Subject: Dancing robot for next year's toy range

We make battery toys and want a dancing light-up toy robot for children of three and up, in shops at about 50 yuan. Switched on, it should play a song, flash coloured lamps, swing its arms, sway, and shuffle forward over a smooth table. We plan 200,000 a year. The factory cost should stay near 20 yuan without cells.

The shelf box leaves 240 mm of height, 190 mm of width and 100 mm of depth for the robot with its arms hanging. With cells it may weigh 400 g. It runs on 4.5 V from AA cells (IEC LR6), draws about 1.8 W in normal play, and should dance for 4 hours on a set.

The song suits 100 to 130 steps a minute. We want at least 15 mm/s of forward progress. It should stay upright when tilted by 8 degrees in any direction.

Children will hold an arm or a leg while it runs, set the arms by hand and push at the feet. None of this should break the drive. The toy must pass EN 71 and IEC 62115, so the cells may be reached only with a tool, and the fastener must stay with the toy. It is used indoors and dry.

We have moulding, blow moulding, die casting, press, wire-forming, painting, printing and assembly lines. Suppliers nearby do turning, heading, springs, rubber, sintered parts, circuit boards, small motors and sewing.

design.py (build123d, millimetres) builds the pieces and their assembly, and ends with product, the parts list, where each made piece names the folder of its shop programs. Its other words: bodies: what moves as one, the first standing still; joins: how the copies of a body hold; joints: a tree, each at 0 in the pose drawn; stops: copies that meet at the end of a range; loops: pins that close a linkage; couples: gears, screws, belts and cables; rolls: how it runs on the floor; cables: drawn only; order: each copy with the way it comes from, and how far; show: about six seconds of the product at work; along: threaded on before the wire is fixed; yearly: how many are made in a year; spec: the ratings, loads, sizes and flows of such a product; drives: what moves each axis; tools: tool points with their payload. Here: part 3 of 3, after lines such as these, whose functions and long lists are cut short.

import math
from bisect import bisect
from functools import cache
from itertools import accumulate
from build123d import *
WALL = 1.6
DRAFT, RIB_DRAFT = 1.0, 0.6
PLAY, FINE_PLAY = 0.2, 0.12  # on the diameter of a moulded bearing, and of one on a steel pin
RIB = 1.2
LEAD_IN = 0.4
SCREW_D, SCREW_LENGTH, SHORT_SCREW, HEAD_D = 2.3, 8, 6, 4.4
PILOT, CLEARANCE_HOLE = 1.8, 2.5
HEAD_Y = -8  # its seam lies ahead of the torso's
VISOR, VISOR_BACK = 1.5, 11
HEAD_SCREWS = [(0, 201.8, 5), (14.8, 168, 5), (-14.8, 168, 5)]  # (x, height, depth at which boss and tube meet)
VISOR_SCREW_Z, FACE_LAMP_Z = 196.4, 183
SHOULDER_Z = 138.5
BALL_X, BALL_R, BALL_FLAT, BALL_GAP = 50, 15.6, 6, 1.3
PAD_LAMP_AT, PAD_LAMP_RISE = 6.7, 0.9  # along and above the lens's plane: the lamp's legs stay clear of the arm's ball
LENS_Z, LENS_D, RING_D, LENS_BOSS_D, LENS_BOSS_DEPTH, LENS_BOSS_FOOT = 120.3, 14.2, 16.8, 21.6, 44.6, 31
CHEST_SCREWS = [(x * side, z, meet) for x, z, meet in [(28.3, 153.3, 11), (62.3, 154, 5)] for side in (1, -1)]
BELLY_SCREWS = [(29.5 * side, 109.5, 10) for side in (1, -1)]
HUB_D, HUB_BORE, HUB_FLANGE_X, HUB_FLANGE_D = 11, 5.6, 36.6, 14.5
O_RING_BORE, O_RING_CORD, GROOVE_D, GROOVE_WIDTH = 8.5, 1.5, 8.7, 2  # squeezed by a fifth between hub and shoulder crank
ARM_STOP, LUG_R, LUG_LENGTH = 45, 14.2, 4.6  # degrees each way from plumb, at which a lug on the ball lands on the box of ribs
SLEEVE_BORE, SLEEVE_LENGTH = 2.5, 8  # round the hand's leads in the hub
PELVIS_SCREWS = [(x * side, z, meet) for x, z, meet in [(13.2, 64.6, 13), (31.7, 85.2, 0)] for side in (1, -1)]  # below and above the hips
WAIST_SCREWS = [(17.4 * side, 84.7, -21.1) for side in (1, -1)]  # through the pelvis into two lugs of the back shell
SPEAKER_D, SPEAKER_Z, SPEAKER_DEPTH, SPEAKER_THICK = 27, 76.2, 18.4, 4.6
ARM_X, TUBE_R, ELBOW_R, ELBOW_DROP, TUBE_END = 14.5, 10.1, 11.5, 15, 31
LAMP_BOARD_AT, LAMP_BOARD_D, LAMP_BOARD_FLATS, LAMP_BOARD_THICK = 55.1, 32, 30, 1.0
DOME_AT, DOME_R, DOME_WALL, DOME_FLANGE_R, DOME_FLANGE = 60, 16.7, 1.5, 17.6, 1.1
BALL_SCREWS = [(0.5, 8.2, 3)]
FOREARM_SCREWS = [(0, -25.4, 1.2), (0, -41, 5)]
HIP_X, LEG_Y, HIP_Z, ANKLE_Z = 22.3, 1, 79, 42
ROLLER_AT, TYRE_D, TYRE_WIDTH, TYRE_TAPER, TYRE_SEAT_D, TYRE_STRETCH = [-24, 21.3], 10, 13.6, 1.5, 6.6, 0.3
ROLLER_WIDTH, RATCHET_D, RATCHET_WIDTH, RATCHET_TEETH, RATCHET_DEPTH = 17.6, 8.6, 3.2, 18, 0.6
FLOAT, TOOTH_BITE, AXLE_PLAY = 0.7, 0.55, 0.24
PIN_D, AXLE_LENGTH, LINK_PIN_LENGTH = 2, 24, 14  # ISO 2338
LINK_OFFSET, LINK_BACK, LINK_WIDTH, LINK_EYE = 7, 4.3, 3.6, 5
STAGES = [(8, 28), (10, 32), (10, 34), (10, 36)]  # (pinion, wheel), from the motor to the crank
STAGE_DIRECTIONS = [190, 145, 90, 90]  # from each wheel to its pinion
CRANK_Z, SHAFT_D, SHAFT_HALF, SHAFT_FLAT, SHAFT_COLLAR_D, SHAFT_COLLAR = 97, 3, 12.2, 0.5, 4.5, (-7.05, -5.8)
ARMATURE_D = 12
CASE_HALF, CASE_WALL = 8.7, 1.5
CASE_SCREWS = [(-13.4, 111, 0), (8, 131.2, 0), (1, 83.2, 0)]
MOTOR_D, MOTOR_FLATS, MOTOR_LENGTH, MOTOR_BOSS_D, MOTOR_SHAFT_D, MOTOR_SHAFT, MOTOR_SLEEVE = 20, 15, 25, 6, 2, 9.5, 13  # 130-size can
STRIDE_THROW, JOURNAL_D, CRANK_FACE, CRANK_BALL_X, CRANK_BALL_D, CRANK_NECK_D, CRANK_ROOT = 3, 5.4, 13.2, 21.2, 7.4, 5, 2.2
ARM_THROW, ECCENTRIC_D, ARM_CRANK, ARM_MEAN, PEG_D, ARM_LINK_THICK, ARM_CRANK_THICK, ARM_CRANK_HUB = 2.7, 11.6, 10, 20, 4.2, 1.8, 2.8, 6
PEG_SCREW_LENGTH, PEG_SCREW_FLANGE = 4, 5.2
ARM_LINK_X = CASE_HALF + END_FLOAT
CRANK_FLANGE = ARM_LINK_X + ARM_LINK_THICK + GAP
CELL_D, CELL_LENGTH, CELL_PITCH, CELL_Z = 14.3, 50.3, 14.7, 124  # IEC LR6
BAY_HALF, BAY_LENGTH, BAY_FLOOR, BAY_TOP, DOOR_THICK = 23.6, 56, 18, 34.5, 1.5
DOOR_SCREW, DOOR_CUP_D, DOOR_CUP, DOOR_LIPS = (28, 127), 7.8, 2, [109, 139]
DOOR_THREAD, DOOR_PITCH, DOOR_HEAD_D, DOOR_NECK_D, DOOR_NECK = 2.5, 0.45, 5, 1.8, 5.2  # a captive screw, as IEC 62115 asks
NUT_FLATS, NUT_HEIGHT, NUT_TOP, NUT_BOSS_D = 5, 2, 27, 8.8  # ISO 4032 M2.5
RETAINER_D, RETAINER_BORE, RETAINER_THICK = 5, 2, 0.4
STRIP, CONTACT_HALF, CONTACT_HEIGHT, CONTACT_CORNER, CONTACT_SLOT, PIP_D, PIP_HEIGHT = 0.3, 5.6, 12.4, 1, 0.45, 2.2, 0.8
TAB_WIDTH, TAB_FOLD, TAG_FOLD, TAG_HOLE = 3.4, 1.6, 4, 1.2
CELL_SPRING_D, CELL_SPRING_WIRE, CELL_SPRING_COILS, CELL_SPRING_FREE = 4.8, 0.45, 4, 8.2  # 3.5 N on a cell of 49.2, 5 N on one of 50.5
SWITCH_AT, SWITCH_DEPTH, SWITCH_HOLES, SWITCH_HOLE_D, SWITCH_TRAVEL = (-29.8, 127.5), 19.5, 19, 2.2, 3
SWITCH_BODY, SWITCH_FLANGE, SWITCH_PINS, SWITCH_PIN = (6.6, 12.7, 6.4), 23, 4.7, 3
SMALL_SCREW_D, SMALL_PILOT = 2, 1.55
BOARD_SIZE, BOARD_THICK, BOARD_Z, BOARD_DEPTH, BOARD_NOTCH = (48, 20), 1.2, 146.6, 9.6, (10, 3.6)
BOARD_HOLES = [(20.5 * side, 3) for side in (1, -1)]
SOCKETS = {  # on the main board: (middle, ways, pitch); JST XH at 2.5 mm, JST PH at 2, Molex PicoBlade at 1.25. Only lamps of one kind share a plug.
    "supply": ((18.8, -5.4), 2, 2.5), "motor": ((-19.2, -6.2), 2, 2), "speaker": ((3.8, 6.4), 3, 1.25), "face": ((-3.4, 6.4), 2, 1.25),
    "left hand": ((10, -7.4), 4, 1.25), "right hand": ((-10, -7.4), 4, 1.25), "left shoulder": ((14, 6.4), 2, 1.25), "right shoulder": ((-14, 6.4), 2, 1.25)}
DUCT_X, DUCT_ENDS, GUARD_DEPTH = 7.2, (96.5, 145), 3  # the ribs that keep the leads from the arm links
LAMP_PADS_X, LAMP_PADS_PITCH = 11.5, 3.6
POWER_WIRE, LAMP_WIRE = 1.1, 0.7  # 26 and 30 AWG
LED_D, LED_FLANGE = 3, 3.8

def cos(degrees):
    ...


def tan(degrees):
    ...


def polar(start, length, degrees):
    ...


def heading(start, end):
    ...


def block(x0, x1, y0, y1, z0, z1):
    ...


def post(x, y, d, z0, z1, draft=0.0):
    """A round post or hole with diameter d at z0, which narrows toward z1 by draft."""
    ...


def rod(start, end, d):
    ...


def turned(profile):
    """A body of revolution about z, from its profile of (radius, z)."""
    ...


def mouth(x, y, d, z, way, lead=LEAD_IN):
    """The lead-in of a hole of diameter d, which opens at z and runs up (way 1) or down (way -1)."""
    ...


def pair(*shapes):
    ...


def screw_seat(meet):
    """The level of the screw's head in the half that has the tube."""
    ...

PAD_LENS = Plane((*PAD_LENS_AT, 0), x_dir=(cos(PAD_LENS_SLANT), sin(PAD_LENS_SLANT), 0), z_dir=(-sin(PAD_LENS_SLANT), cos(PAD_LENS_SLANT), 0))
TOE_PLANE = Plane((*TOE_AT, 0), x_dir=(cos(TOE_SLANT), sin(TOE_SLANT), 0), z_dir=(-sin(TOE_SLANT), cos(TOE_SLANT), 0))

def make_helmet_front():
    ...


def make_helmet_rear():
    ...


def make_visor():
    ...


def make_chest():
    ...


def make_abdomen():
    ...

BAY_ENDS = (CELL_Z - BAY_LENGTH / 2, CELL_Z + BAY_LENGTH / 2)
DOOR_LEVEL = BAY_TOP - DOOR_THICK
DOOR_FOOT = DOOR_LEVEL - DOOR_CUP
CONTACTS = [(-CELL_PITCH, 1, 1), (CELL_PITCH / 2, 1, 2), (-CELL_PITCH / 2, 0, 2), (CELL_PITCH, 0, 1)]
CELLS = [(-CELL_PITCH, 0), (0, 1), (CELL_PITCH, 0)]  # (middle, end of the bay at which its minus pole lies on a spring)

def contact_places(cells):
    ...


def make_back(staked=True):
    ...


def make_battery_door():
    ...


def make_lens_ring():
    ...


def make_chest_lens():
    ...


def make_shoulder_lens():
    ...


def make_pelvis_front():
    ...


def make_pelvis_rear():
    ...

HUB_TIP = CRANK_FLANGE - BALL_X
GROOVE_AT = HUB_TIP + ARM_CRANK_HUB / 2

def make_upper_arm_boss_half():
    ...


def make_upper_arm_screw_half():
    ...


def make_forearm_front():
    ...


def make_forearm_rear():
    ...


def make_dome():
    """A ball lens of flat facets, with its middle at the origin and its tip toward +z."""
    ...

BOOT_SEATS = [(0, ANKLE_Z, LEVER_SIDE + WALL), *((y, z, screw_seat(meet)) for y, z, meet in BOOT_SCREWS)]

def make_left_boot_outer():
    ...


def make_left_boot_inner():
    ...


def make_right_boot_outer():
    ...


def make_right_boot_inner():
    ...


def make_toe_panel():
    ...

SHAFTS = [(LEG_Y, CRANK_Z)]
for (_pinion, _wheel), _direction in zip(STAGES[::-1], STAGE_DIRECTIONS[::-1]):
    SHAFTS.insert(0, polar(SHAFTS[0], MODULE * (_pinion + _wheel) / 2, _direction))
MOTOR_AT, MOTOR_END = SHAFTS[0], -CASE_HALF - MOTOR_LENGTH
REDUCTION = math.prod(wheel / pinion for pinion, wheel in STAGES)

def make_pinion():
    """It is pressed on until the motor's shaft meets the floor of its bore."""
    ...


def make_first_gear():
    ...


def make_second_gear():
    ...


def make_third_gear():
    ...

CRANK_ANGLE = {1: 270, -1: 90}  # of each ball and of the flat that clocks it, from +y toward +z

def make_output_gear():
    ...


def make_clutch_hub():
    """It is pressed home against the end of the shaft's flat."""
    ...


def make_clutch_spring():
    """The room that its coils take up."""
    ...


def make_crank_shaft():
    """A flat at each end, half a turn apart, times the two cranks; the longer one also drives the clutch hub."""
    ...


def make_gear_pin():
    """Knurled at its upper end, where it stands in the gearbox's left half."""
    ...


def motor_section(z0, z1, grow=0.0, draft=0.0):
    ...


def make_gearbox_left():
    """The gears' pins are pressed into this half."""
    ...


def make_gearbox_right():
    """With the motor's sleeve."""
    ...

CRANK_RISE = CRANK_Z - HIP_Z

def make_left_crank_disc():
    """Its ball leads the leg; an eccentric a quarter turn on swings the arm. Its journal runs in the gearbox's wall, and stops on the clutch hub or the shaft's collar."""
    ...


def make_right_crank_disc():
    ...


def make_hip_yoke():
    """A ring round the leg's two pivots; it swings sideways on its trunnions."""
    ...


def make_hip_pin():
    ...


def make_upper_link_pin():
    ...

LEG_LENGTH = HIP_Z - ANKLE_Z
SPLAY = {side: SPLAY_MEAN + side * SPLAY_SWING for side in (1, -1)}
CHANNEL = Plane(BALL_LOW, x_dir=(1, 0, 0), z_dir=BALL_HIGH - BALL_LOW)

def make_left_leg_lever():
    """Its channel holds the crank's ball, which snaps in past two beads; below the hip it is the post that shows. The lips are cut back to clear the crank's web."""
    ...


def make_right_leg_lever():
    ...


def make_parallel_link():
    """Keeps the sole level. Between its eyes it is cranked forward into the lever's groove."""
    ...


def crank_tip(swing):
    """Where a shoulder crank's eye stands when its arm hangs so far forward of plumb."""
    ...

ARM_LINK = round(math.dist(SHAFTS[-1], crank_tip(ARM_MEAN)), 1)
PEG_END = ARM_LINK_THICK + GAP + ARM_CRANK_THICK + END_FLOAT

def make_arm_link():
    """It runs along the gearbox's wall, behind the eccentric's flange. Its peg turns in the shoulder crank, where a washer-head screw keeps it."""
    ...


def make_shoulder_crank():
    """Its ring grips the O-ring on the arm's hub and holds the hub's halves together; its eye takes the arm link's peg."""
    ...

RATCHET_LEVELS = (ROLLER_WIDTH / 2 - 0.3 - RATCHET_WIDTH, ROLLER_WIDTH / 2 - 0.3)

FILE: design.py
def make_roller():
    """A seat for the tyre, and at its outer end the ratchet, which stays off the floor. A small collar at each end takes the side thrust."""
    pitch, outer, inner, end = 360 / RATCHET_TEETH, RATCHET_D / 2, RATCHET_D / 2 - RATCHET_DEPTH, ROLLER_WIDTH / 2
    teeth = [polar((0, 0), r, (k + 0.5 + at) * pitch) for k in range(RATCHET_TEETH) for r, at in ((inner, -0.27), (outer, -0.16), (outer, 0.16), (inner, 0.27))]
    seat, tip = RATCHET_LEVELS[0] - TYRE_WIDTH - 0.1, TYRE_SEAT_D / 2 - TYRE_WIDTH * tan(RIB_DRAFT)
    with BuildPart() as part:
        with BuildSketch(Plane.XY.offset(RATCHET_LEVELS[0])):
            Polygon(*teeth, align=None)
        extrude(amount=RATCHET_WIDTH)
        add(turned([(0, -end), (2.2, -end), (2.2, seat), (tip - LEAD_IN, seat), (tip, seat + LEAD_IN), (TYRE_SEAT_D / 2, RATCHET_LEVELS[0]), (2.2, RATCHET_LEVELS[0]), (2.2, end), (0, end)]))
        add([*(post(0, 0, PIN_D + FINE_PLAY / 2, 0, way * end, -RIB_DRAFT) for way in (1, -1)), mouth(0, 0, PIN_D + PLAY, end, -1)], mode=Mode.SUBTRACT)
    return part.part


def make_tyre():
    """Stretched on the roller, against its ratchet. It tapers toward the robot's middle, so that it lies flat at a slight splay."""
    with BuildPart() as part:
        add(post(0, 0, TYRE_D, RATCHET_LEVELS[0], RATCHET_LEVELS[0] - TYRE_WIDTH, TYRE_TAPER))
        add(post(0, 0, TYRE_SEAT_D - TYRE_STRETCH, RATCHET_LEVELS[0], RATCHET_LEVELS[0] - TYRE_WIDTH, RIB_DRAFT), mode=Mode.SUBTRACT)
    return part.part


# ---------------------------------------------------------------- Contacts and boards

PIP_AT = CELL_D / 2
TAB_BEND = math.pi / 2 * 1.5 * STRIP
CELL_SPRING_FITTED = BAY_LENGTH - 2 * STRIP - PIP_HEIGHT - CELL_LENGTH


def tab_length(cells):
    """Of a contact's tab before it is folded."""
    return WALL + TAB_BEND + (TAG_FOLD if cells == 1 else TAB_FOLD)


def contact(cells, folded=True):
    """A plate with a pip on each cell's axis: a plus pole bears on it, and at a minus pole it centres a spring. It stands on y = 0, with its back on z = 0.

    Its tabs pass through the bay's floor and are folded over behind it; that of a single contact is also its solder tag.
    """
    fold = tab_length(cells) - WALL - TAB_BEND
    with BuildPart() as part:
        with BuildSketch():
            with Locations((0, CONTACT_HEIGHT / 2)):
                RectangleRounded(2 * CONTACT_HALF + (cells - 1) * CELL_PITCH, CONTACT_HEIGHT, CONTACT_CORNER)
        extrude(amount=STRIP)
        for x in contact_places(cells):
            add(post(x, PIP_AT, PIP_D + 2 * PIP_HEIGHT, STRIP, STRIP + PIP_HEIGHT, 45))
            add(post(x, PIP_AT, PIP_D + 2 * PIP_HEIGHT, 0, PIP_HEIGHT, 45), mode=Mode.SUBTRACT)
            with BuildSketch(Plane.YZ.offset(x)):
                with BuildLine():
                    shank = Line((0, STRIP / 2), (-WALL if folded else -tab_length(cells), STRIP / 2))
                    if folded:
                        knee = JernArc(shank @ 1, (-1, 0), 1.5 * STRIP, 90)
                        PolarLine(knee @ 1, fold, -90)
                trace(line_width=STRIP)
            extrude(amount=TAB_WIDTH / 2, both=True)
        if cells == 1:
            hole = fold - TAG_HOLE
            add(rod((0, -WALL, -STRIP - hole), (0, -WALL - 1, -STRIP - hole), TAG_HOLE) if folded else post(0, TAG_HOLE - tab_length(1), TAG_HOLE, 0, STRIP), mode=Mode.SUBTRACT)
    return part.part


def make_single_contact():
    return contact(1)


def make_bridge_contact():
    return contact(2)


def make_cell_spring():
    """The room that its coils take up."""
    with BuildPart() as part:
        add(post(0, 0, CELL_SPRING_D, 0, CELL_SPRING_FITTED))
        Hole(CELL_SPRING_D / 2 - CELL_SPRING_WIRE)
    return part.part


def make_main_board():
    """Its notch bridges the leads that come forward over the gearbox."""
    with BuildPart() as part:
        with BuildSketch():
            RectangleRounded(*BOARD_SIZE, 1)
            with Locations((0, -BOARD_SIZE[1] / 2)):
                RectangleRounded(BOARD_NOTCH[0], 2 * BOARD_NOTCH[1], 1, mode=Mode.SUBTRACT)
            with Locations(*BOARD_HOLES):
                Circle(CLEARANCE_HOLE / 2, mode=Mode.SUBTRACT)
        extrude(amount=BOARD_THICK)
    return part.part


def make_lamp_board():
    with BuildPart() as part:
        with BuildSketch():
            Circle(LAMP_BOARD_D / 2)
            Rectangle(LAMP_BOARD_FLATS, LAMP_BOARD_D + 2, mode=Mode.INTERSECT)
        extrude(amount=LAMP_BOARD_THICK)
    return part.part


# ---------------------------------------------------------------- Bought parts


def make_screw(length=SCREW_LENGTH, d=SCREW_D):
    """A pan-head tapping screw with a cross recess."""
    shank, head, height = d / 2, 0.95 * d, 0.83 * d
    with BuildPart() as part:
        with BuildSketch(Plane.XZ):
            Polygon((0, -length), (0.25, -length), (shank, 0.8 * d - length), (shank, 0), (head, 0), (head, 0.48 * d), (0.64 * d, height), (0, height), align=None)
        revolve(axis=Axis.Z)
        with BuildSketch(Plane.XY.offset(height)):
            Rectangle(d, 0.5)
            Rectangle(0.5, d)
        extrude(amount=-height / 2, mode=Mode.SUBTRACT)
    return part.part


def make_peg_screw():
    """A tapping screw with a washer head."""
    with BuildPart() as part:
        add([make_screw(PEG_SCREW_LENGTH, SMALL_SCREW_D), post(0, 0, PEG_SCREW_FLANGE, 0, 0.5)])
    return part.part


def make_door_screw():
    """A pan-head machine screw, necked under its head."""
    head, neck, thread, height = DOOR_HEAD_D / 2, DOOR_NECK_D / 2, DOOR_THREAD / 2, 1.9
    with BuildPart() as part:
        add(turned([(0, -SCREW_LENGTH), (thread - 0.3, -SCREW_LENGTH), (thread, 0.3 - SCREW_LENGTH), (thread, -DOOR_NECK), (neck, -DOOR_NECK), (neck, 0), (head, 0), (head, 1.2), (1.6, height), (0, height)]))
        with BuildSketch(Plane.XY.offset(height)):
            Rectangle(DOOR_THREAD, 0.6)
            Rectangle(0.6, DOOR_THREAD)
        extrude(amount=-height / 2, mode=Mode.SUBTRACT)
    return part.part


def make_retainer():
    """The door screw's thread passes it once; from then on it lies round the neck, and keeps the screw in the door."""
    with BuildPart() as part:
        add(post(0, 0, RETAINER_D, 0, RETAINER_THICK))
        Hole(RETAINER_BORE / 2)
    return part.part


def make_nut():
    with BuildPart() as part:
        with BuildSketch():
            RegularPolygon(NUT_FLATS / 2, 6, major_radius=False)
            Circle(DOOR_THREAD / 2, mode=Mode.SUBTRACT)
        extrude(amount=NUT_HEIGHT)
    return part.part


def make_pin(d, length):
    with BuildPart() as part:
        add(post(0, 0, d, 0, length))
        chamfer(part.edges().filter_by(GeomType.CIRCLE), d / 10)
    return part.part


MOTOR_TAGS = [(side * 3, 6.2, -MOTOR_LENGTH - 1.6) for side in (1, -1)]


def make_motor():
    with BuildPart() as part:
        add(motor_section(-MOTOR_LENGTH, 0))
        chamfer(part.edges().group_by(Axis.Z)[0], 0.6)
        add([post(0, 0, MOTOR_BOSS_D, 0, 1.6), post(0, 0, 10, -MOTOR_LENGTH, -MOTOR_LENGTH - 2)])
        add([block(x - 0.9, x + 0.9, y - 0.3, y, z - 0.6, -MOTOR_LENGTH) for x, y, z in MOTOR_TAGS])
        add([post(0, 0, MOTOR_SHAFT_D + 0.06, -MOTOR_LENGTH - 1, 2), post(0, 0, ARMATURE_D + 0.8, -MOTOR_LENGTH + 6, -2)], mode=Mode.SUBTRACT)
    return part.part


def make_motor_shaft():
    with BuildPart() as part:
        add([post(0, 0, MOTOR_SHAFT_D, -MOTOR_LENGTH - 0.9, MOTOR_SHAFT), post(0, 0, ARMATURE_D, -MOTOR_LENGTH + 6.1, -2.1)])
    return part.part


def make_motor_capacitor():
    """It lies on the can's flat, and its legs reach the tags."""
    with BuildPart() as part:
        add(rod((0, MOTOR_FLATS / 2, 3 - MOTOR_LENGTH), (0, MOTOR_FLATS / 2 + 1.8, 3 - MOTOR_LENGTH), 5))
        for x, y, z in MOTOR_TAGS:
            add([block(min(0, x) - 0.25, max(0, x) + 0.25, 8, 8.5, 2 - MOTOR_LENGTH, 2.5 - MOTOR_LENGTH), block(x - 0.25, x + 0.25, 8, 8.5, z, 2.5 - MOTOR_LENGTH), block(x - 0.25, x + 0.25, y, 8.5, z, z + 0.5)])
    return part.part


def make_cell():
    with BuildPart() as part:
        add(post(0, 0, CELL_D, 0, CELL_LENGTH - 1.2))
        chamfer(part.edges().filter_by(GeomType.CIRCLE), 0.4)
        add(post(0, 0, 5.1, CELL_LENGTH - 1.2, CELL_LENGTH))
    return part.part


def make_led():
    with BuildPart() as part:
        add(post(0, 0, LED_D, 0, 5.2))
        fillet(part.edges().sort_by(Axis.Z)[-1], 1.4)
        add([post(0, 0, LED_FLANGE, 0, 1), *pair(block(1, 1.5, -0.25, 0.25, -4, 0))])
    return part.part


def make_o_ring():
    with BuildPart() as part:
        Torus((O_RING_BORE + O_RING_CORD) / 2, O_RING_CORD / 2)
    return part.part


def make_wire_sleeve():
    """The upper arm's halves squeeze it, and it grips the leads."""
    with BuildPart() as part:
        add(post(0, 0, HUB_BORE + 0.4, 0, SLEEVE_LENGTH))
        Hole(SLEEVE_BORE / 2)
    return part.part


def make_speaker():
    """Its diaphragm faces +z."""
    with BuildPart() as part:
        add([post(0, 0, SPEAKER_D, 0, -2), post(0, 0, 21, -2, -3, 65), post(0, 0, 13, -2, -SPEAKER_THICK), *pair(block(8, 10.5, -1, 1, -3.2, -2))])
        add(post(0, 0, SPEAKER_D - 3, 0, -1.2, 75), mode=Mode.SUBTRACT)
    return part.part


def make_switch():
    width, length, depth = SWITCH_BODY
    with BuildPart() as part:
        add([block(-width / 2, width / 2, -SWITCH_FLANGE / 2, SWITCH_FLANGE / 2, -0.5, 0), block(-width / 2, width / 2, -length / 2, length / 2, -depth, 0)])
        add([block(-1, 1, k * SWITCH_PINS - 0.4, k * SWITCH_PINS + 0.4, -depth - SWITCH_PIN, -depth) for k in (-1, 0, 1)])
        add([block(-1.55, 1.55, -1.5 - SWITCH_TRAVEL / 2, 1.5 + SWITCH_TRAVEL / 2, -0.5, 0), block(-2.05, 2.05, -4.2, 4.2, -2.6, -0.5)], mode=Mode.SUBTRACT)
        add([post(0, side * SWITCH_HOLES / 2, SWITCH_HOLE_D, -1, 1) for side in (1, -1)], mode=Mode.SUBTRACT)
    return part.part


def make_switch_knob():
    with BuildPart() as part:
        add([block(-1.5, 1.5, -1.5, 1.5, -1, 11), block(-2, 2, -2.5, 2.5, -2.55, -0.55)])
    return part.part


# ---------------------------------------------------------------- Pose

FRONT, BACK = Plane.XZ.location, Plane((0, 0, 0), x_dir=(-1, 0, 0), z_dir=(0, 1, 0)).location
LEFTWARD, RIGHTWARD = Plane.YZ.location, Plane((0, 0, 0), x_dir=(0, -1, 0), z_dir=(-1, 0, 0)).location
HEAD = Pos(0, HEAD_Y, 0)
SIDES = {"left": 1, "right": -1}
ECCENTRIC = {side: polar(SHAFTS[-1], ARM_THROW, CRANK_ANGLE[side] + 90) for side in (1, -1)}


def arm_swing(eccentric):
    """How far forward of plumb the arm link holds an arm, with its eccentric's middle here."""
    reach = math.dist((0, SHOULDER_Z), eccentric)
    return -heading((0, SHOULDER_Z), eccentric) - math.degrees(math.acos((reach ** 2 + ARM_CRANK ** 2 - ARM_LINK ** 2) / (2 * reach * ARM_CRANK)))


SWING = {side: arm_swing(ECCENTRIC[side]) for side in (1, -1)}
SWINGS = [arm_swing(polar(SHAFTS[-1], ARM_THROW, angle)) for angle in range(360)]
STRIDE = round(math.degrees(math.asin(STRIDE_THROW / CRANK_RISE / cos(SPLAY[1]))), 1)

# Each gear's tooth angle, from the crank's to the motor's, so that teeth stand in gaps
PHASES = [0.0]
for (_pinion, _wheel), _direction in zip(STAGES[::-1], STAGE_DIRECTIONS[::-1]):
    PHASES.insert(0, _direction + 180 + 180 / _pinion - (PHASES[0] - _direction) * _wheel / _pinion)

SHAFT = [LEFTWARD * Pos(*at) * Rot(0, 0, phase) for at, phase in zip(SHAFTS, PHASES)]
MOTOR = LEFTWARD * Pos(*MOTOR_AT, -CASE_HALF)
OUTWARD = {1: LEFTWARD, -1: RIGHTWARD}
DISC = {side: Pos(0, *SHAFTS[-1]) * Rot(CRANK_ANGLE[side], 0, 0) * OUTWARD[side] for side in (1, -1)}
HIP = {side: Pos(side * HIP_X, LEG_Y, HIP_Z) * Rot(0, -side * SPLAY[side], 0) for side in (1, -1)}
BOOT = {side: HIP[side] * Pos(0, 0, -HIP_Z) for side in (1, -1)}
ARM = {side: Pos(side * BALL_X, 0, SHOULDER_Z) * Rot(-SWING[side], 0, 0) for side in (1, -1)}
FOREARM = {side: ARM[side] * Pos(side * ARM_X, 0, 0) for side in (1, -1)}
SHOULDER_CRANK = {side: ARM[side] * Plane((side * HUB_TIP, 0, 0), x_dir=(0, 1, 0), z_dir=(side, 0, 0)).location for side in (1, -1)}
ARM_LINK_AT = {side: Pos(side * ARM_LINK_X, *ECCENTRIC[side]) * Rot(heading(ECCENTRIC[side], crank_tip(SWING[side])), 0, 0) * Plane((0, 0, 0), x_dir=(0, 1, 0), z_dir=(side, 0, 0)).location
               for side in (1, -1)}
SHOULDER_LENS = {1: FRONT * PAD_LENS.location, -1: BACK * PAD_LENS.location}
SHOULDER_LAMP = {side: SHOULDER_LENS[side] * Pos(PAD_LAMP_AT, 0, PAD_LAMP_RISE) * Rot(0, 0, 90) for side in (1, -1)}
FACE_LAMP = HEAD * BACK * Pos(0, FACE_LAMP_Z, 2.2) * Rot(180, 0, 0)
LAMP_BOARD = {side: FOREARM[side] * Pos(0, 0, -LAMP_BOARD_AT) * Rot(180, 0, 0) for side in (1, -1)}
MAIN_BOARD = FRONT * Pos(0, BOARD_Z, BOARD_DEPTH)
SWITCH = BACK * Pos(*SWITCH_AT, SWITCH_DEPTH)
SPEAKER = BACK * Pos(0, SPEAKER_Z, SPEAKER_DEPTH)
CONTACT = [BACK * Pos(x, BAY_ENDS[end], BAY_FLOOR) * Rot(0, 0, 180 * end) * BACK for x, end, cells in CONTACTS]

CELL_SPRING = [BACK * Pos(x, BAY_ENDS[end], BAY_FLOOR) * Rot(0, 0, 180 * end) * BACK * Pos(0, PIP_AT, STRIP) for x, end in CELLS]
ROLLER = [BOOT[side] * Pos(0, y, TYRE_D / 2) * OUTWARD[side] for side in (1, -1) for y in ROLLER_AT]
FLIP = Rot(180, 0, 0)


def seats(frame, screws):
    return [frame * Pos(x, y, screw_seat(meet)) for x, y, meet in screws]


def across(frame, y, z, length):
    """A pin along x, centred on the frame."""
    return frame * LEFTWARD * Pos(y, z, -length / 2)


if __name__ == "__main__":
    both = (1, -1)
    long_screw, short_screw, switch_screw, led, o_ring = make_screw(), make_screw(SHORT_SCREW), make_screw(SHORT_SCREW, SMALL_SCREW_D), make_led(), make_o_ring()
    gear_pin, link_pin, axle = make_gear_pin(), make_pin(PIN_D, LINK_PIN_LENGTH), make_pin(PIN_D, AXLE_LENGTH)
    hip_pin, upper_link_pin, sleeve = make_hip_pin(), make_upper_link_pin(), make_wire_sleeve()
    shoulder_lens, boss_half, screw_half = make_shoulder_lens(), make_upper_arm_boss_half(), make_upper_arm_screw_half()
    forearm_front, forearm_rear, dome, lamp_board = make_forearm_front(), make_forearm_rear(), make_dome(), make_lamp_board()
    shoulder_crank, arm_link, yoke, parallel_link = make_shoulder_crank(), make_arm_link(), make_hip_yoke(), make_parallel_link()
    toe_panel, roller, cell, single, bridge = make_toe_panel(), make_roller(), make_cell(), make_single_contact(), make_bridge_contact()
    tyre, cell_spring, peg_screw = make_tyre(), make_cell_spring(), make_peg_screw()
    assembly = Compound(children=[
        BACK * make_back(),  # Back shell-1
        FRONT * make_chest(),  # Chest-1
        FRONT * make_abdomen(),  # Abdomen-1
        FRONT * Pos(0, LENS_Z, LENS_BOSS_DEPTH - WALL) * make_lens_ring(),  # Lens ring-1
        FRONT * Pos(0, LENS_Z, LENS_BOSS_DEPTH - WALL) * make_chest_lens(),  # Chest lens-1
        *[SHOULDER_LENS[side] * shoulder_lens for side in both],  # Shoulder lens
        *[SHOULDER_LAMP[side] * led for side in both],  # Shoulder lamp
        *[seat * long_screw for seat in seats(BACK, CHEST_SCREWS + BELLY_SCREWS)],  # Torso screw
        HEAD * FRONT * make_helmet_front(),  # Helmet front-1
        HEAD * BACK * make_helmet_rear(),  # Helmet rear-1
        HEAD * FRONT * make_visor(),  # Visor-1
        HEAD * FRONT * Pos(0, VISOR_SCREW_Z, VISOR_BACK) * FLIP * short_screw,  # Visor screw-1
        FACE_LAMP * led,  # Face lamp-1
        *[seat * long_screw for seat in seats(HEAD * BACK, HEAD_SCREWS)],  # Helmet screw
        FRONT * make_pelvis_front(),  # Pelvis front-1
        BACK * make_pelvis_rear(),  # Pelvis rear-1
        *[seat * long_screw for seat in seats(BACK, PELVIS_SCREWS)],  # Pelvis screw
        *[seat * long_screw for seat in seats(BACK, WAIST_SCREWS)],  # Waist screw
        LEFTWARD * make_gearbox_left(),  # Gearbox left-1
        RIGHTWARD * make_gearbox_right(),  # Gearbox right-1
        *[seat * long_screw for seat in seats(LEFTWARD, CASE_SCREWS)],  # Gearbox screw
        MOTOR * make_motor(),  # Motor-1
        MOTOR * make_motor_shaft(),  # Motor shaft-1
        MOTOR * make_motor_capacitor(),  # Motor capacitor-1
        SHAFT[0] * make_pinion(),  # Pinion-1
        SHAFT[1] * make_first_gear(),  # First gear-1
        SHAFT[2] * make_second_gear(),  # Second gear-1
        SHAFT[3] * make_third_gear(),  # Third gear-1
        *[frame * gear_pin for frame in SHAFT[1:4]],  # Gear pin
        SHAFT[4] * make_crank_shaft(),  # Crank shaft-1
        SHAFT[4] * make_output_gear(),  # Output gear-1
        SHAFT[4] * make_clutch_hub(),  # Clutch hub-1
        SHAFT[4] * Pos(0, 0, SHAFT_COLLAR[1]) * make_clutch_spring(),  # Clutch spring-1
        DISC[1] * make_left_crank_disc(),  # Left crank disc-1
        DISC[-1] * make_right_crank_disc(),  # Right crank disc-1
        *[ARM_LINK_AT[side] * arm_link for side in both],  # Arm link
        *[SHOULDER_CRANK[side] * shoulder_crank for side in both],  # Shoulder crank
        *[ARM_LINK_AT[side] * Pos(ARM_LINK, 0, PEG_END) * peg_screw for side in both],  # Peg screw
        *[ARM[side] * face * boss_half for side, face in zip(both, (FRONT, BACK))],  # Upper arm boss half
        *[ARM[side] * face * screw_half for side, face in zip(both, (BACK, FRONT))],  # Upper arm screw half
        *[seat * long_screw for side, face in zip(both, (BACK, FRONT)) for seat in seats(ARM[side] * face, [(-x, y, meet) for x, y, meet in BALL_SCREWS])],  # Arm screw
        *[ARM[side] * OUTWARD[side] * Pos(0, 0, HUB_FLANGE_X - BALL_X - SLEEVE_LENGTH / 2) * sleeve for side in both],  # Wire sleeve
        *[ARM[side] * OUTWARD[side] * Pos(0, 0, GROOVE_AT) * o_ring for side in both],  # Friction ring
        *[FOREARM[side] * FRONT * forearm_front for side in both],  # Forearm front
        *[FOREARM[side] * BACK * forearm_rear for side in both],  # Forearm rear
        *[seat * long_screw for side in both for seat in seats(FOREARM[side] * BACK, FOREARM_SCREWS)],  # Forearm screw
        *[FOREARM[side] * Pos(0, 0, -DOME_AT) * FLIP * dome for side in both],  # Dome
        *[LAMP_BOARD[side] * lamp_board for side in both],  # Lamp board
        *[HIP[side] * FRONT * yoke for side in both],  # Hip yoke
        *[HIP[side] * OUTWARD[side] * hip_pin for side in both],  # Hip pin
        *[HIP[side] * Pos(0, LINK_OFFSET) * OUTWARD[side] * upper_link_pin for side in both],  # Upper link pin
        *[across(BOOT[side], LINK_OFFSET, ANKLE_Z, LINK_PIN_LENGTH) * link_pin for side in both],  # Lower link pin
        HIP[1] * LEFTWARD * make_left_leg_lever(),  # Left leg lever-1
        HIP[-1] * RIGHTWARD * make_right_leg_lever(),  # Right leg lever-1
        *[HIP[side] * LEFTWARD * Pos(LINK_OFFSET, 0) * parallel_link for side in both],  # Parallel link
        BOOT[1] * LEFTWARD * make_left_boot_outer(),  # Left boot outer-1
        BOOT[1] * RIGHTWARD * make_left_boot_inner(),  # Left boot inner-1
        BOOT[-1] * RIGHTWARD * make_right_boot_outer(),  # Right boot outer-1
        BOOT[-1] * LEFTWARD * make_right_boot_inner(),  # Right boot inner-1
        *[BOOT[side] * OUTWARD[-side] * Pos(-side * y, z, level) * long_screw for side in both for y, z, level in BOOT_SEATS],  # Boot screw
        *[BOOT[side] * LEFTWARD * TOE_PLANE.location * toe_panel for side in both],  # Toe panel
        *[frame * Pos(0, 0, -AXLE_LENGTH / 2) * axle for frame in ROLLER],  # Axle
        *[frame * roller for frame in ROLLER],  # Roller
        *[frame * tyre for frame in ROLLER],  # Tyre
        *[frame * single for frame in CONTACT[::3]],  # Single contact
        *[frame * bridge for frame in CONTACT[1:3]],  # Bridge contact
        *[frame * cell_spring for frame in CELL_SPRING],  # Cell spring
        *[frame * Pos(0, 0, CELL_SPRING_FITTED) * cell for frame in CELL_SPRING],  # Cell
        BACK * make_battery_door(),  # Battery door-1
        BACK * Pos(*DOOR_SCREW, BAY_TOP - DOOR_CUP) * make_door_screw(),  # Door screw-1
        BACK * Pos(*DOOR_SCREW, DOOR_FOOT - RETAINER_THICK - 0.1) * make_retainer(),  # Retaining washer-1
        BACK * Pos(*DOOR_SCREW, NUT_TOP - NUT_HEIGHT) * Rot(0, 0, 30) * make_nut(),  # Door nut-1
        SWITCH * make_switch(),  # Switch-1
        SWITCH * Pos(0, SWITCH_TRAVEL / 2) * make_switch_knob(),  # Switch knob-1
        *[SWITCH * Pos(0, side * SWITCH_HOLES / 2, -0.5) * FLIP * switch_screw for side in both],  # Switch screw
        MAIN_BOARD * make_main_board(),  # Main board-1
        *[MAIN_BOARD * Pos(*at, BOARD_THICK) * long_screw for at in BOARD_HOLES],  # Board screw
        SPEAKER * make_speaker(),  # Speaker-1
    ])


# ---------------------------------------------------------------- Product

X, Y, Z = [1, 0, 0], [0, 1, 0], [0, 0, 1]
WHITE, BLACK, SMOKE, NATURAL = "#f6f5f2 plastic", "#121214 plastic", "#16181d plastic", "#ebe6d8 plastic"
POM = "acetal (POM)"
SWITCH_NAME = f"panel slide switch SPDT, 30 V DC 3 A, holes {SWITCH_HOLES} apart"


def spot(frame, x=0.0, y=0.0, z=0.0):
    return [round(v, 3) for v in (frame * Pos(x, y, z)).position]


def way(frame, x, y, z):
    return [round(v, 5) for v in (frame * Pos(x, y, z)).position - frame.position]


def copies(name, first, last):
    return [f"{name}-{k}" for k in range(first, last + 1)]


def made(material, finish, *names):
    return {name: {"folder": name.lower().replace(" ", "_"), "material": material, "finish": finish} for name in names}


def bought(what, *names, **words):
    return {name: {"bought": what, **words} for name in names}


def put(names, come_from=None, travel=None):
    step = {"put": [names] if isinstance(names, str) else names}
    return {**step, "from": come_from, "travel": travel} if come_from else step


pieces = {
    **made("ABS", WHITE, "Back shell", "Chest", "Helmet front", "Helmet rear", "Pelvis front", "Pelvis rear", "Battery door", "Upper arm boss half", "Upper arm screw half",
           "Left boot outer", "Left boot inner", "Right boot outer", "Right boot inner"),
    **made("ABS", BLACK, "Abdomen", "Forearm front", "Forearm rear", "Toe panel"),
    **made("ABS", "#d8232a plastic", "Lens ring"),
    **made("ABS", "#55585c plastic", "Gearbox left", "Gearbox right"),
    **made("PC", SMOKE, "Visor", "Chest lens", "Shoulder lens"),
    **made("PC", "clear", "Dome"),
    **made(POM, NATURAL, "Pinion", "Second gear", "Output gear", "Left crank disc", "Right crank disc", "Shoulder crank", "Hip yoke", "Parallel link", "Roller"),
    **made("PA6", NATURAL, "First gear", "Third gear", "Clutch hub", "Arm link", "Left leg lever", "Right leg lever"),
    **made("TPE", "#d8d8d4 plastic", "Tyre"),
    **made("cold-heading steel C10C", "nickel", "Crank shaft", "Gear pin", "Hip pin", "Upper link pin"),
    **made("spring steel", "steel", "Clutch spring"),
    **made("spring steel", "nickel", "Cell spring"),
    **made("steel DC01", "nickel", "Single contact", "Bridge contact"),
    **made("FR4", "green", "Main board"),
    **made("FR4", "#b9744a plastic", "Lamp board"),
    **bought(f"TAPPING {SCREW_D}x{SCREW_LENGTH}", "Torso screw", "Helmet screw", "Pelvis screw", "Waist screw", "Gearbox screw", "Arm screw", "Forearm screw", "Boot screw", "Board screw"),
    **bought(f"TAPPING {SCREW_D}x{SHORT_SCREW}", "Visor screw"),
    **bought(f"TAPPING {SMALL_SCREW_D}x{SHORT_SCREW}", "Switch screw"),
    **bought(f"washer-head tapping screw PWA {SMALL_SCREW_D}x{PEG_SCREW_LENGTH}", "Peg screw", material="steel", finish="zinc steel", grams=0.2,
             threads=[{"male": True, "d": SMALL_SCREW_D, "pitch": -0.6, "from": [0, 0, 0], "to": [0, 0, -PEG_SCREW_LENGTH]}]),
    **bought(f"captive pan-head screw M{DOOR_THREAD}x{SCREW_LENGTH}, necked", "Door screw", material="steel", finish="zinc steel", grams=0.4,
             threads=[{"male": True, "d": DOOR_THREAD, "pitch": DOOR_PITCH, "from": [0, 0, -DOOR_NECK], "to": [0, 0, -SCREW_LENGTH]}]),
    **bought(f"nylon retaining washer for M{DOOR_THREAD}", "Retaining washer", material="PA6", finish=NATURAL, grams=0.01, flexible=True),
    **bought(f"ISO4032 M{DOOR_THREAD}", "Door nut"),
    **bought(f"ORING {O_RING_BORE}x{O_RING_CORD}", "Friction ring"),
    **bought(f"ISO2338 {PIN_D}x{LINK_PIN_LENGTH}", "Lower link pin"),
    **bought(f"ISO2338 {PIN_D}x{AXLE_LENGTH}", "Axle"),
    **bought("130-size brushed DC motor 4.5 V 1.1 W, knurled shaft", "Motor", material="steel", finish="zinc steel", grams=11),
    **bought("130-size brushed DC motor 4.5 V 1.1 W, knurled shaft", "Motor shaft", material="steel", finish="steel", grams=6),
    **bought("ceramic disc capacitor 100 nF 50 V", "Motor capacitor", material="ceramic", finish="#d9792b plastic", grams=0.1),
    **bought("LED 3", "Shoulder lamp", "Face lamp"),
    **bought("CELL AA", "Cell"),
    **bought(f"silicone tube {HUB_BORE + 0.4:g} x {SLEEVE_BORE}, cut to {SLEEVE_LENGTH}", "Wire sleeve", material="silicone", finish="#d8d8d4 plastic", grams=0.2),
    **bought(SWITCH_NAME, "Switch", material="steel", finish="nickel", grams=1),
    **bought(SWITCH_NAME, "Switch knob", material="PA6", finish=BLACK, grams=0.2),
    **bought("speaker 27 mm, 8 ohm 0.25 W", "Speaker", material="steel", finish="zinc steel", grams=5),
}
for _name in ("Single contact", "Bridge contact", "Back shell"):
    pieces[_name]["set"] = True

bodies = {
    "torso": [],
    # The output gear is loose on the shaft and slips in the clutch when a limb is held; here it is engaged
    "crank": ["Crank shaft-1", "Output gear-1", "Clutch hub-1", "Clutch spring-1", "Left crank disc-1", "Right crank disc-1"],
    "third gear": ["Third gear-1"], "second gear": ["Second gear-1"], "first gear": ["First gear-1"], "rotor": ["Motor shaft-1", "Pinion-1"], "knob": ["Switch knob-1"],
}
TRAIN = ["rotor", "first gear", "second gear", "third gear", "crank"]
GEARS = ["Pinion-1", "First gear-1", "Second gear-1", "Third gear-1", "Output gear-1"]
joints = [{"name": name, "type": "hinge", "on": "torso", "moves": name, "at": spot(frame), "axis": X} for name, frame in zip(TRAIN[::-1], SHAFT[::-1])]
joints.append({"name": "switch", "type": "slide", "on": "torso", "moves": "knob", "at": spot(SWITCH), "axis": Z, "range": [-SWITCH_TRAVEL, 0], "holds_by": ["Switch knob-1", "Switch-1"]})
couples = [{"follows": TRAIN[k], "drive": TRAIN[k + 1], "ratio": -wheel / pinion, "between": GEARS[k:k + 2]} for k, (pinion, wheel) in enumerate(STAGES)][::-1]
stops = [{"joint": "switch", "at": at, "between": ["Switch knob-1", "Switch-1"]} for at in (-SWITCH_TRAVEL, 0)]
PLATES = [*copies("Single contact", 1, 2), *copies("Bridge contact", 1, 2)]
SPRUNG_PLATES = {"Cell spring-1": "Bridge contact-2", "Cell spring-2": "Bridge contact-1", "Cell spring-3": "Single contact-2"}
joins = [
    ["Pinion-1", "Motor shaft-1", "press"], *([name, "Crank shaft-1", "press"] for name in ("Clutch hub-1", "Left crank disc-1", "Right crank disc-1")),
    *([pin, "Gearbox left-1", "press"] for pin in copies("Gear pin", 1, 3)), ["Motor capacitor-1", "Motor-1", "solder"],
    ["Lens ring-1", "Chest-1", "glue"], ["Chest lens-1", "Lens ring-1", "glue"], ["Speaker-1", "Pelvis rear-1", "glue"], ["Face lamp-1", "Helmet rear-1", "glue"],
    ["Back shell-1", "Door nut-1", "stake"], *([plate, "Back shell-1", "stake"] for plate in PLATES), *([spring, plate, "solder"] for spring, plate in SPRUNG_PLATES.items())]
loops, wheels, tools, limb_groups, limb_steps = [], [], [], [], []
for k, (name, side) in enumerate(SIDES.items(), 1):
    hip, boot, arm, hand, title = HIP[side], BOOT[side], ARM[side], FOREARM[side], name.title()
    outer, inner, lever, disc = (f"{title} {piece}-1" for piece in ("boot outer", "boot inner", "leg lever", "crank disc"))
    axis, stroke = way(hip, 1, 0, 0), way(hip * OUTWARD[side], *CHANNEL.z_dir)
    boot_screws, forearm_screws = copies("Boot screw", 3 * k - 2, 3 * k), copies("Forearm screw", 2 * k - 1, 2 * k)
    bodies |= {
        f"{name} yoke": [f"Hip yoke-{k}", f"Hip pin-{k}", f"Upper link pin-{k}"], f"{name} leg": [lever], f"{name} parallel link": [f"Parallel link-{k}"],
        f"{name} boot": [outer, inner, f"Toe panel-{k}", f"Lower link pin-{k}", *boot_screws], f"{name} arm link": [f"Arm link-{k}", f"Peg screw-{k}"],
        f"{name} shoulder crank": [f"Shoulder crank-{k}"],
        f"{name} arm": [*(f"{piece}-{k}" for piece in ("Upper arm boss half", "Upper arm screw half", "Arm screw", "Wire sleeve", "Friction ring", "Forearm front", "Forearm rear", "Dome", "Lamp board")), *forearm_screws]}
    joints += [
        {"name": f"{name} splay", "type": "hinge", "on": "torso", "moves": f"{name} yoke", "at": spot(hip), "axis": [0, -side, 0], "range": [SPLAY[end] - SPLAY[side] for end in (-1, 1)]},
        {"name": f"{name} hip", "type": "hinge", "on": f"{name} yoke", "moves": f"{name} leg", "at": spot(hip), "axis": axis, "range": [-STRIDE, STRIDE]},
        {"name": f"{name} ankle", "type": "hinge", "on": f"{name} leg", "moves": f"{name} boot", "at": spot(boot, 0, 0, ANKLE_Z), "axis": axis, "range": [-STRIDE, STRIDE]},
        {"name": f"{name} parallel link", "type": "hinge", "on": f"{name} yoke", "moves": f"{name} parallel link", "at": spot(hip, 0, LINK_OFFSET), "axis": axis, "range": [-STRIDE, STRIDE]},
        {"name": f"{name} shoulder", "type": "hinge", "on": "torso", "moves": f"{name} shoulder crank", "at": spot(arm, side * GROOVE_AT), "axis": X,
         "range": [math.floor(10 * (SWING[side] - max(SWINGS))) / 10, math.ceil(10 * (SWING[side] - min(SWINGS))) / 10]},
        # The arm is set by hand on its dry friction ring, which slips at about 0.2 N m and so guards the drive. A lug on its ball ends its travel;
        # the drive's swing leaves 9 degrees of setting ahead and 49 behind, and an arm that is set further slips back to that.
        {"name": f"{name} arm setting", "type": "hinge", "on": f"{name} shoulder crank", "moves": f"{name} arm", "at": spot(arm, side * GROOVE_AT), "axis": X,
         "range": [round(SWING[side] - end, 1) for end in (ARM_STOP, -ARM_STOP)], "holds_by": [f"Friction ring-{k}", f"Shoulder crank-{k}"]},
        {"name": f"{name} arm link", "type": "hinge", "on": "crank", "moves": f"{name} arm link", "at": spot(ARM_LINK_AT[side], 0, 0, ARM_LINK_THICK / 2), "axis": X}]
    loops += [
        {"between": [f"{name} leg", "crank"], "type": "slot", "at": spot(DISC[side], side * STRIDE_THROW, 0, CRANK_BALL_X), "along": stroke, "axis": X},
        {"between": [f"{name} parallel link", f"{name} boot"], "at": spot(boot, 0, LINK_OFFSET, ANKLE_Z), "axis": axis},
        {"between": [f"{name} arm link", f"{name} shoulder crank"], "at": spot(ARM_LINK_AT[side], ARM_LINK, 0, PEG_END - ARM_CRANK_THICK / 2), "axis": X}]
    joins += [[f"Hip pin-{k}", f"Hip yoke-{k}", "press"], [f"Upper link pin-{k}", f"Hip yoke-{k}", "press"], [f"Shoulder lamp-{k}", f"Shoulder lens-{k}", "glue"]]
    stops += [{"joint": f"{name} arm setting", "at": round(SWING[side] - end, 1), "between": [f"Upper arm {half_name} half-{k}", shell]}
              for end, half_name, shell in zip((ARM_STOP, -ARM_STOP), ("boss", "screw")[::side], ("Chest-1", "Back shell-1"))]
    tools.append({"on": f"Dome-{k}", "at": spot(hand, 0, 0, -DOME_AT - DOME_R), "payload_kg": 0})
    wheel_groups = []
    for n, end in enumerate(("toe", "heel"), 2 * k - 1):
        at = spot(ROLLER[n - 1])
        bodies |= {f"{name} {end} axle": [f"Axle-{n}"], f"{name} {end} roller": [f"Roller-{n}", f"Tyre-{n}"]}
        joints += [{"name": f"{name} {end} float", "type": "slide", "on": f"{name} boot", "moves": f"{name} {end} axle", "at": at, "axis": [0, -1, 0], "range": [0, FLOAT], "holds_by": "load"},
                   {"name": f"{name} {end} roller", "type": "hinge", "on": f"{name} {end} axle", "moves": f"{name} {end} roller", "at": at, "axis": axis}]
        stops += [{"joint": f"{name} {end} float", "at": travel, "between": [f"{piece}-{n}", outer]} for travel, piece in ((0, "Axle"), (FLOAT, "Roller"))]
        joins.append([f"Tyre-{n}", f"Roller-{n}", "press"])
        wheels.append([f"{name} {end} roller", f"Tyre-{n}"])
        wheel_groups.append({"group": f"{name} {end} wheel", "steps": [put(f"Roller-{n}"), put(f"Tyre-{n}", way(hip, -side, 0, 0), 16)]})
    inward, rearward = way(hip, -side, 0, 0), way(arm, 0, 1, 0)
    limb_groups += [
        {"group": f"{name} leg", "steps": [
            *wheel_groups,
            {"group": f"{name} hip", "steps": [
                put(lever), put(f"Parallel link-{k}", Y, 15), put(f"Hip yoke-{k}", way(hip, 0, 0, -1), 70), put([f"Hip pin-{k}", f"Upper link pin-{k}"], way(hip, side, 0, 0), 15)]},
            put(outer), put([*copies("Axle", 2 * k - 1, 2 * k), f"Lower link pin-{k}"], inward, 25), put(f"@{name} toe wheel", inward, 25), put(f"@{name} heel wheel", inward, 25),
            put(f"Toe panel-{k}", inward, 25), put(f"@{name} hip", inward, 25), put(inner, inward, 25), put(boot_screws, inward, 25)]},
        {"group": f"{name} arm", "steps": [
            {"group": f"{name} upper arm", "steps": [
                put(f"Upper arm boss half-{k}"), put(f"Wire sleeve-{k}", way(arm, 0, side, 0), 10), put(f"Upper arm screw half-{k}", way(arm, 0, side, 0), 15), put(f"Arm screw-{k}", way(arm, 0, side, 0), 25),
                put(f"Friction ring-{k}", [-side, 0, 0], 8)]},
            {"group": f"{name} hand", "steps": [put(f"Lamp board-{k}"), put(f"Dome-{k}", way(arm, 0, 0, -1), 15)]},
            put(f"Forearm front-{k}"), put(f"@{name} hand", rearward, 25), put(f"@{name} upper arm", rearward, 25),
            put(f"Forearm rear-{k}", rearward, 25), put(forearm_screws, rearward, 25)]},
        {"group": f"{name} crank", "steps": [put(f"Arm link-{k}"), put(f"Shoulder crank-{k}", [side, 0, 0], 8), put(f"Peg screw-{k}", [side, 0, 0], 12), put(disc, [side, 0, 0], 8)]},
        {"group": f"{name} shoulder light", "steps": [put(f"Shoulder lens-{k}"), put(f"Shoulder lamp-{k}", way(SHOULDER_LENS[side], 0, 0, -1), 15)]}]
    limb_steps += [put(f"@{name} crank", [side, 0, 0], 15), put(f"@{name} leg", [-v for v in stroke], 20), put(f"@{name} arm", [side, 0, 0], 15)]

MINUS_X, MINUS_Y = [-1, 0, 0], [0, -1, 0]
order = [
    *limb_groups,
    {"group": "clutch", "steps": [put("Crank shaft-1"), put("Clutch spring-1", X, 30), put("Output gear-1", X, 25), put("Clutch hub-1", X, 20)]},
    {"group": "motor", "steps": [put(["Motor-1", "Motor shaft-1"]), put("Pinion-1", X, 14), put("Motor capacitor-1", Z, 10)]},
    {"group": "works", "steps": [
        put("Gearbox left-1"), put(copies("Gear pin", 1, 3), MINUS_X, 20), put("@clutch", MINUS_X, 30), *(put(gear, MINUS_X, 25) for gear in GEARS[3:0:-1]),
        put("Gearbox right-1", MINUS_X, 25), put(copies("Gearbox screw", 1, 3), X, 20), put("@motor", MINUS_X, 30), *limb_steps]},
    {"group": "face", "steps": [put("Helmet front-1"), put("Visor-1", Y, 35), put("Visor screw-1", Y, 25)]},
    {"group": "head", "steps": [put("Helmet rear-1"), put("Face lamp-1", MINUS_Y, 15)]},
    {"group": "chest", "steps": [put("Chest-1"), put("Lens ring-1", Y, 50), put("Chest lens-1", Y, 50)]},
    *({"group": plate, "steps": [put(plate), put(spring, way(frame, 0, 0, 1), 6)]} for (spring, plate), frame in zip(SPRUNG_PLATES.items(), CELL_SPRING)),
    # Back shell and rear pelvis make one open tub; all is laid in and plugged from the front before it is closed
    put("Back shell-1"), put(PLATES[0], Y, 25), *(put(f"@{plate}", Y, 25) for plate in SPRUNG_PLATES.values()), put("Pelvis rear-1", Y, 50), put(copies("Waist screw", 1, 2), Y, 20),
    put("Door nut-1", MINUS_Y, 40), put(["Switch-1", "Switch knob-1"], MINUS_Y, 45), put(copies("Switch screw", 1, 2), MINUS_Y, 40), put("Speaker-1", MINUS_Y, 40),
    put("@works", MINUS_Y, 60), put("@head", MINUS_Y, 35),
    *({"put": [f"@{name} shoulder light"], "path": [[0, -4, 0], way(SHOULDER_LENS[side], 0, 0, 20)]} for name, side in SIDES.items()),
    put("Main board-1", MINUS_Y, 40), put(copies("Board screw", 1, 2), MINUS_Y, 40),
    put("@chest", MINUS_Y, 60), put("Abdomen-1", MINUS_Y, 50), put("Pelvis front-1", MINUS_Y, 50), put(copies("Torso screw", 1, 6), Y, 50), put(copies("Pelvis screw", 1, 4), Y, 50),
    put("@face", MINUS_Y, 40), put(copies("Helmet screw", 1, 3), Y, 35),
    put(copies("Cell", 1, 3), Y, 25), put("Retaining washer-1", Y, 10),
    {"put": ["Battery door-1"], "turn": {"at": spot(BACK, -BAY_HALF + 1, CELL_Z, DOOR_LEVEL), "axis": Z, "angle": -12}, "path": [[-3, 0.6, 0], [0, 15, 0]]},
    put("Door screw-1", Y, 15),
]


def lead(d, colour, *stations):
    """A wire through stations (body, frame, point, direction)."""
    return {"d": d, "finish": f"{colour} plastic", "through": [[body, spot(frame, *point), way(frame, *Vector(direction).normalized())] for body, frame, point, direction in stations]}


def via(point, direction):
    return "torso", Pos(), point, direction


def plug(socket, pin):
    """The last two stations of a lead: over its plug, and on its pin."""
    (x, y), ways, pitch = SOCKETS[socket]
    return [("torso", MAIN_BOARD, (x + (pin - (ways + 1) / 2) * pitch, y, BOARD_THICK + height), (0, 0, -1)) for height in (3 * pitch + 1, 0)]


def tag(contact, direction):
    return "torso", CONTACT[contact], (0, -WALL - 2 * STRIP - POWER_WIRE / 2, TAG_HOLE - TAG_FOLD - STRIP), direction


def switch_pin(k, direction):
    return "torso", SWITCH, (1, k * SWITCH_PINS, -SWITCH_BODY[2] - SWITCH_PIN / 2), direction


# One rail: 4.5 V from three AA cells. The motor takes 0.3 A running, 0.9 A while the clutch slips and 1.5 A as it starts; sound and lamps add 0.33 A at most.
# It runs through the 3 A switch, which stops everything, plug "supply" (3 A), MOSFET Q6, which blocks reversed cells, and resettable fuse F1 (holds 0.75 A).
# Voice chip U1 holds the song and the routine, and is programmed before it is fitted; that recording is left out
# Motor: resettable fuse F2 (holds 0.35 A, trips from 0.75 A, so it cuts a held or jammed drive), MOSFET Q1 (5.7 A) with its diode, plug "motor" (2 A), two 26 AWG leads.
# Speaker: transistor Q2, plug "speaker". No brake, encoder or sensor.
# Lamps: MOSFETs Q3 to Q5 switch red, green and blue. Four leads pass through each arm's hub to its lamp board; the face lamp flashes with red, the shoulder lamps with blue.
# Each lead is cut to the length of its way, and ends in a crimped plug that goes in from the open front; the plugs are not drawn
RED, DARK, UP, DOWN, AHEAD = "#c8201c", "#17171a", (0, 0, 1), (0, 0, -1), (0, -1, 0)
DUCT, UNDER_BAY = (DUCT_X + CASE_HALF / 2 + RIB) / 2, BAY_FLOOR - WALL - 1
IN_NOTCH, OVER_BOARD = BOARD_Z - (BOARD_SIZE[1] - BOARD_NOTCH[1]) / 2, BOARD_Z + BOARD_SIZE[1] / 2 + 0.6
BOARD_Y = -BOARD_DEPTH - BOARD_THICK / 2
cables = [
    lead(POWER_WIRE, RED, tag(0, (-1, 0, 0)), via((23.7, 13, 151.8), (0.5, 0, -1)), via((24, 12.5, 137), DOWN), switch_pin(1, (-1, 0, 0))),
    lead(POWER_WIRE, RED, switch_pin(0, (1, 0, 0)), via((24, 6, 128), AHEAD), via((21, -18, 131), (-0.2, -1, 0.3)), via((18, -24.5, 137), UP), *plug("supply", 1)),
    lead(POWER_WIRE, DARK, tag(3, (1, 0, 0)), via((-DUCT, UNDER_BAY, DUCT_ENDS[0] + 0.5), UP), via((-DUCT, UNDER_BAY, 133), UP), via((-3, 10, IN_NOTCH), (0.5, -1, 0.1)),
         via((0, BOARD_Y, IN_NOTCH), AHEAD), via((6, -23, 141), (1, -0.4, 0.3)), via((16, -24, 143), (1, 0.2, -0.1)), *plug("supply", 2))]
for pin, colour in ((1, RED), (2, DARK)):
    hand = 3 - 2 * pin
    x, y, z = MOTOR_TAGS[pin - 1]
    cables += [
        lead(POWER_WIRE, colour, ("torso", MOTOR, (x, y, z), (0, 1, -0.5)), via((-29, hand * 1.5 - 21, 134.4), (1, -0.5, 0)), via((-21 - hand, -24.5, 137), (0.5, 0, 1)), *plug("motor", pin)),
        lead(LAMP_WIRE, colour, ("torso", SPEAKER, (hand * 9.25, 0, -3.3), (0, 1, 0)), via((DUCT - hand * 0.4, UNDER_BAY, DUCT_ENDS[0] - 1), UP), via((DUCT - hand * 0.4, UNDER_BAY, 133), UP),
             via((4 - hand, 0, 150), (0, -1, 0.7)), via((3.8 - hand * 1.2, BOARD_Y, OVER_BOARD), AHEAD), via((3.8 - hand * 1.2, -17.7, 155), DOWN), *plug("speaker", 2 * pin - 1)),
        lead(LAMP_WIRE, colour, ("torso", FACE_LAMP, (hand * 1.1, 0, -3.8), (-hand, 1, 0)), via((hand * 0.45, -1.6, FACE_LAMP_Z - 3.5), DOWN), via((-2 - hand * 0.6, -3, 163), DOWN),
             via((-3.4 - hand * 0.6, BOARD_Y, OVER_BOARD), AHEAD), via((-3.4 - hand * 0.6, -17.7, 155), DOWN), *plug("face", pin))]
    for name, side in SIDES.items():
        cables.append(lead(LAMP_WIRE, colour, ("torso", SHOULDER_LENS[side], (PAD_LAMP_AT - 0.4, hand * 1.25, PAD_LAMP_RISE - 2), (-0.3, 0, -1)), via((side * 39.5, hand * side * -1, 146.8), (-side, 0, 0)),
                           via((side * (26.5 - hand * side * 0.5), BOARD_Y, 147), AHEAD), via((side * 18, -19, 151 + hand * 0.5), (-side, 0, 0.5)), *plug(f"{name} shoulder", pin)))
for name, side in SIDES.items():
    for pin, colour in enumerate((RED, "#1f8a3c", "#1f4fb0", "#e8e8e4"), 1):
        arm, ahead, up = f"{name} arm", *polar((0, 0), 0.8, 90 * pin)
        over_plug, on_pin = plug(f"{name} hand", pin)
        turn = over_plug[2][0] - side * (2.6 + ahead)
        cables.append(lead(
            LAMP_WIRE, colour, (arm, LAMP_BOARD[side], (LAMP_PADS_X, (pin - 2.5) * LAMP_PADS_PITCH, 0), DOWN), (arm, FOREARM[side], (6.6 + up, ahead, -38), UP),
            (arm, FOREARM[side], (6 + up, ahead, -23), UP), (arm, ARM[side], (side * 9, ahead, up - 5), (-side, 0, 0.9)), (arm, ARM[side], (side * -5, ahead, up), (-side, 0, 0)),
            via((side * (CRANK_FLANGE - 0.5), ahead, SHOULDER_Z + up), (-side, 0, 0)), via((side * (2.6 + ahead), BOARD_Y, IN_NOTCH + up), AHEAD),
            via((over_plug[2][0] - turn / 2, -15.6 - abs(turn) / 2, IN_NOTCH + 0.4 + up), (side, 0, 0)), over_plug, on_pin))

CRANK_RPM = 8000 / REDUCTION
# Of each stroke, a foot loses what its axles need to roll up to the pawl, the pawl's bite, and half a tooth's pitch
STEP = 2 * LEG_LENGTH * STRIDE_THROW / CRANK_RISE - (FLOAT - TOOTH_BITE + (AXLE_PLAY + FINE_PLAY) / 2) * (TYRE_D / PIN_D + 1) - TOOTH_BITE - math.pi * TYRE_D / RATCHET_TEETH / 2
product = {
    "name": "Dancing light-up toy robot",
    "yearly": 200000,
    "pieces": pieces, "bodies": bodies, "joins": joins, "joints": joints, "stops": stops, "loops": loops, "couples": couples,
    # 0.6 mN m at 8000 rpm through four stages of 0.88 each; the clutch slips at the peak
    "drives": [{"joint": "crank", "by": ["Motor-1", "Motor shaft-1"], "rated": round(0.0006 * REDUCTION * 0.88 ** 4, 3), "peak": 0.09, "speed": round(CRANK_RPM * 6), "brake": False}],
    "tools": tools,
    "rolls": {"along": MINUS_Y, "wheels": wheels},
    "cables": cables,
    "order": order,
    "show": [{"light": True, "seconds": 0.5}, {"move": {"crank": 1800, "roll": 5 * 2 * STEP}, "seconds": 5 * 60 / CRANK_RPM, "steady": True}],
    "spec": {"size": [166, 81, 210], "grams": 350, "volts": 4.5, "watts": 1.8, "run_hours": 4},
}
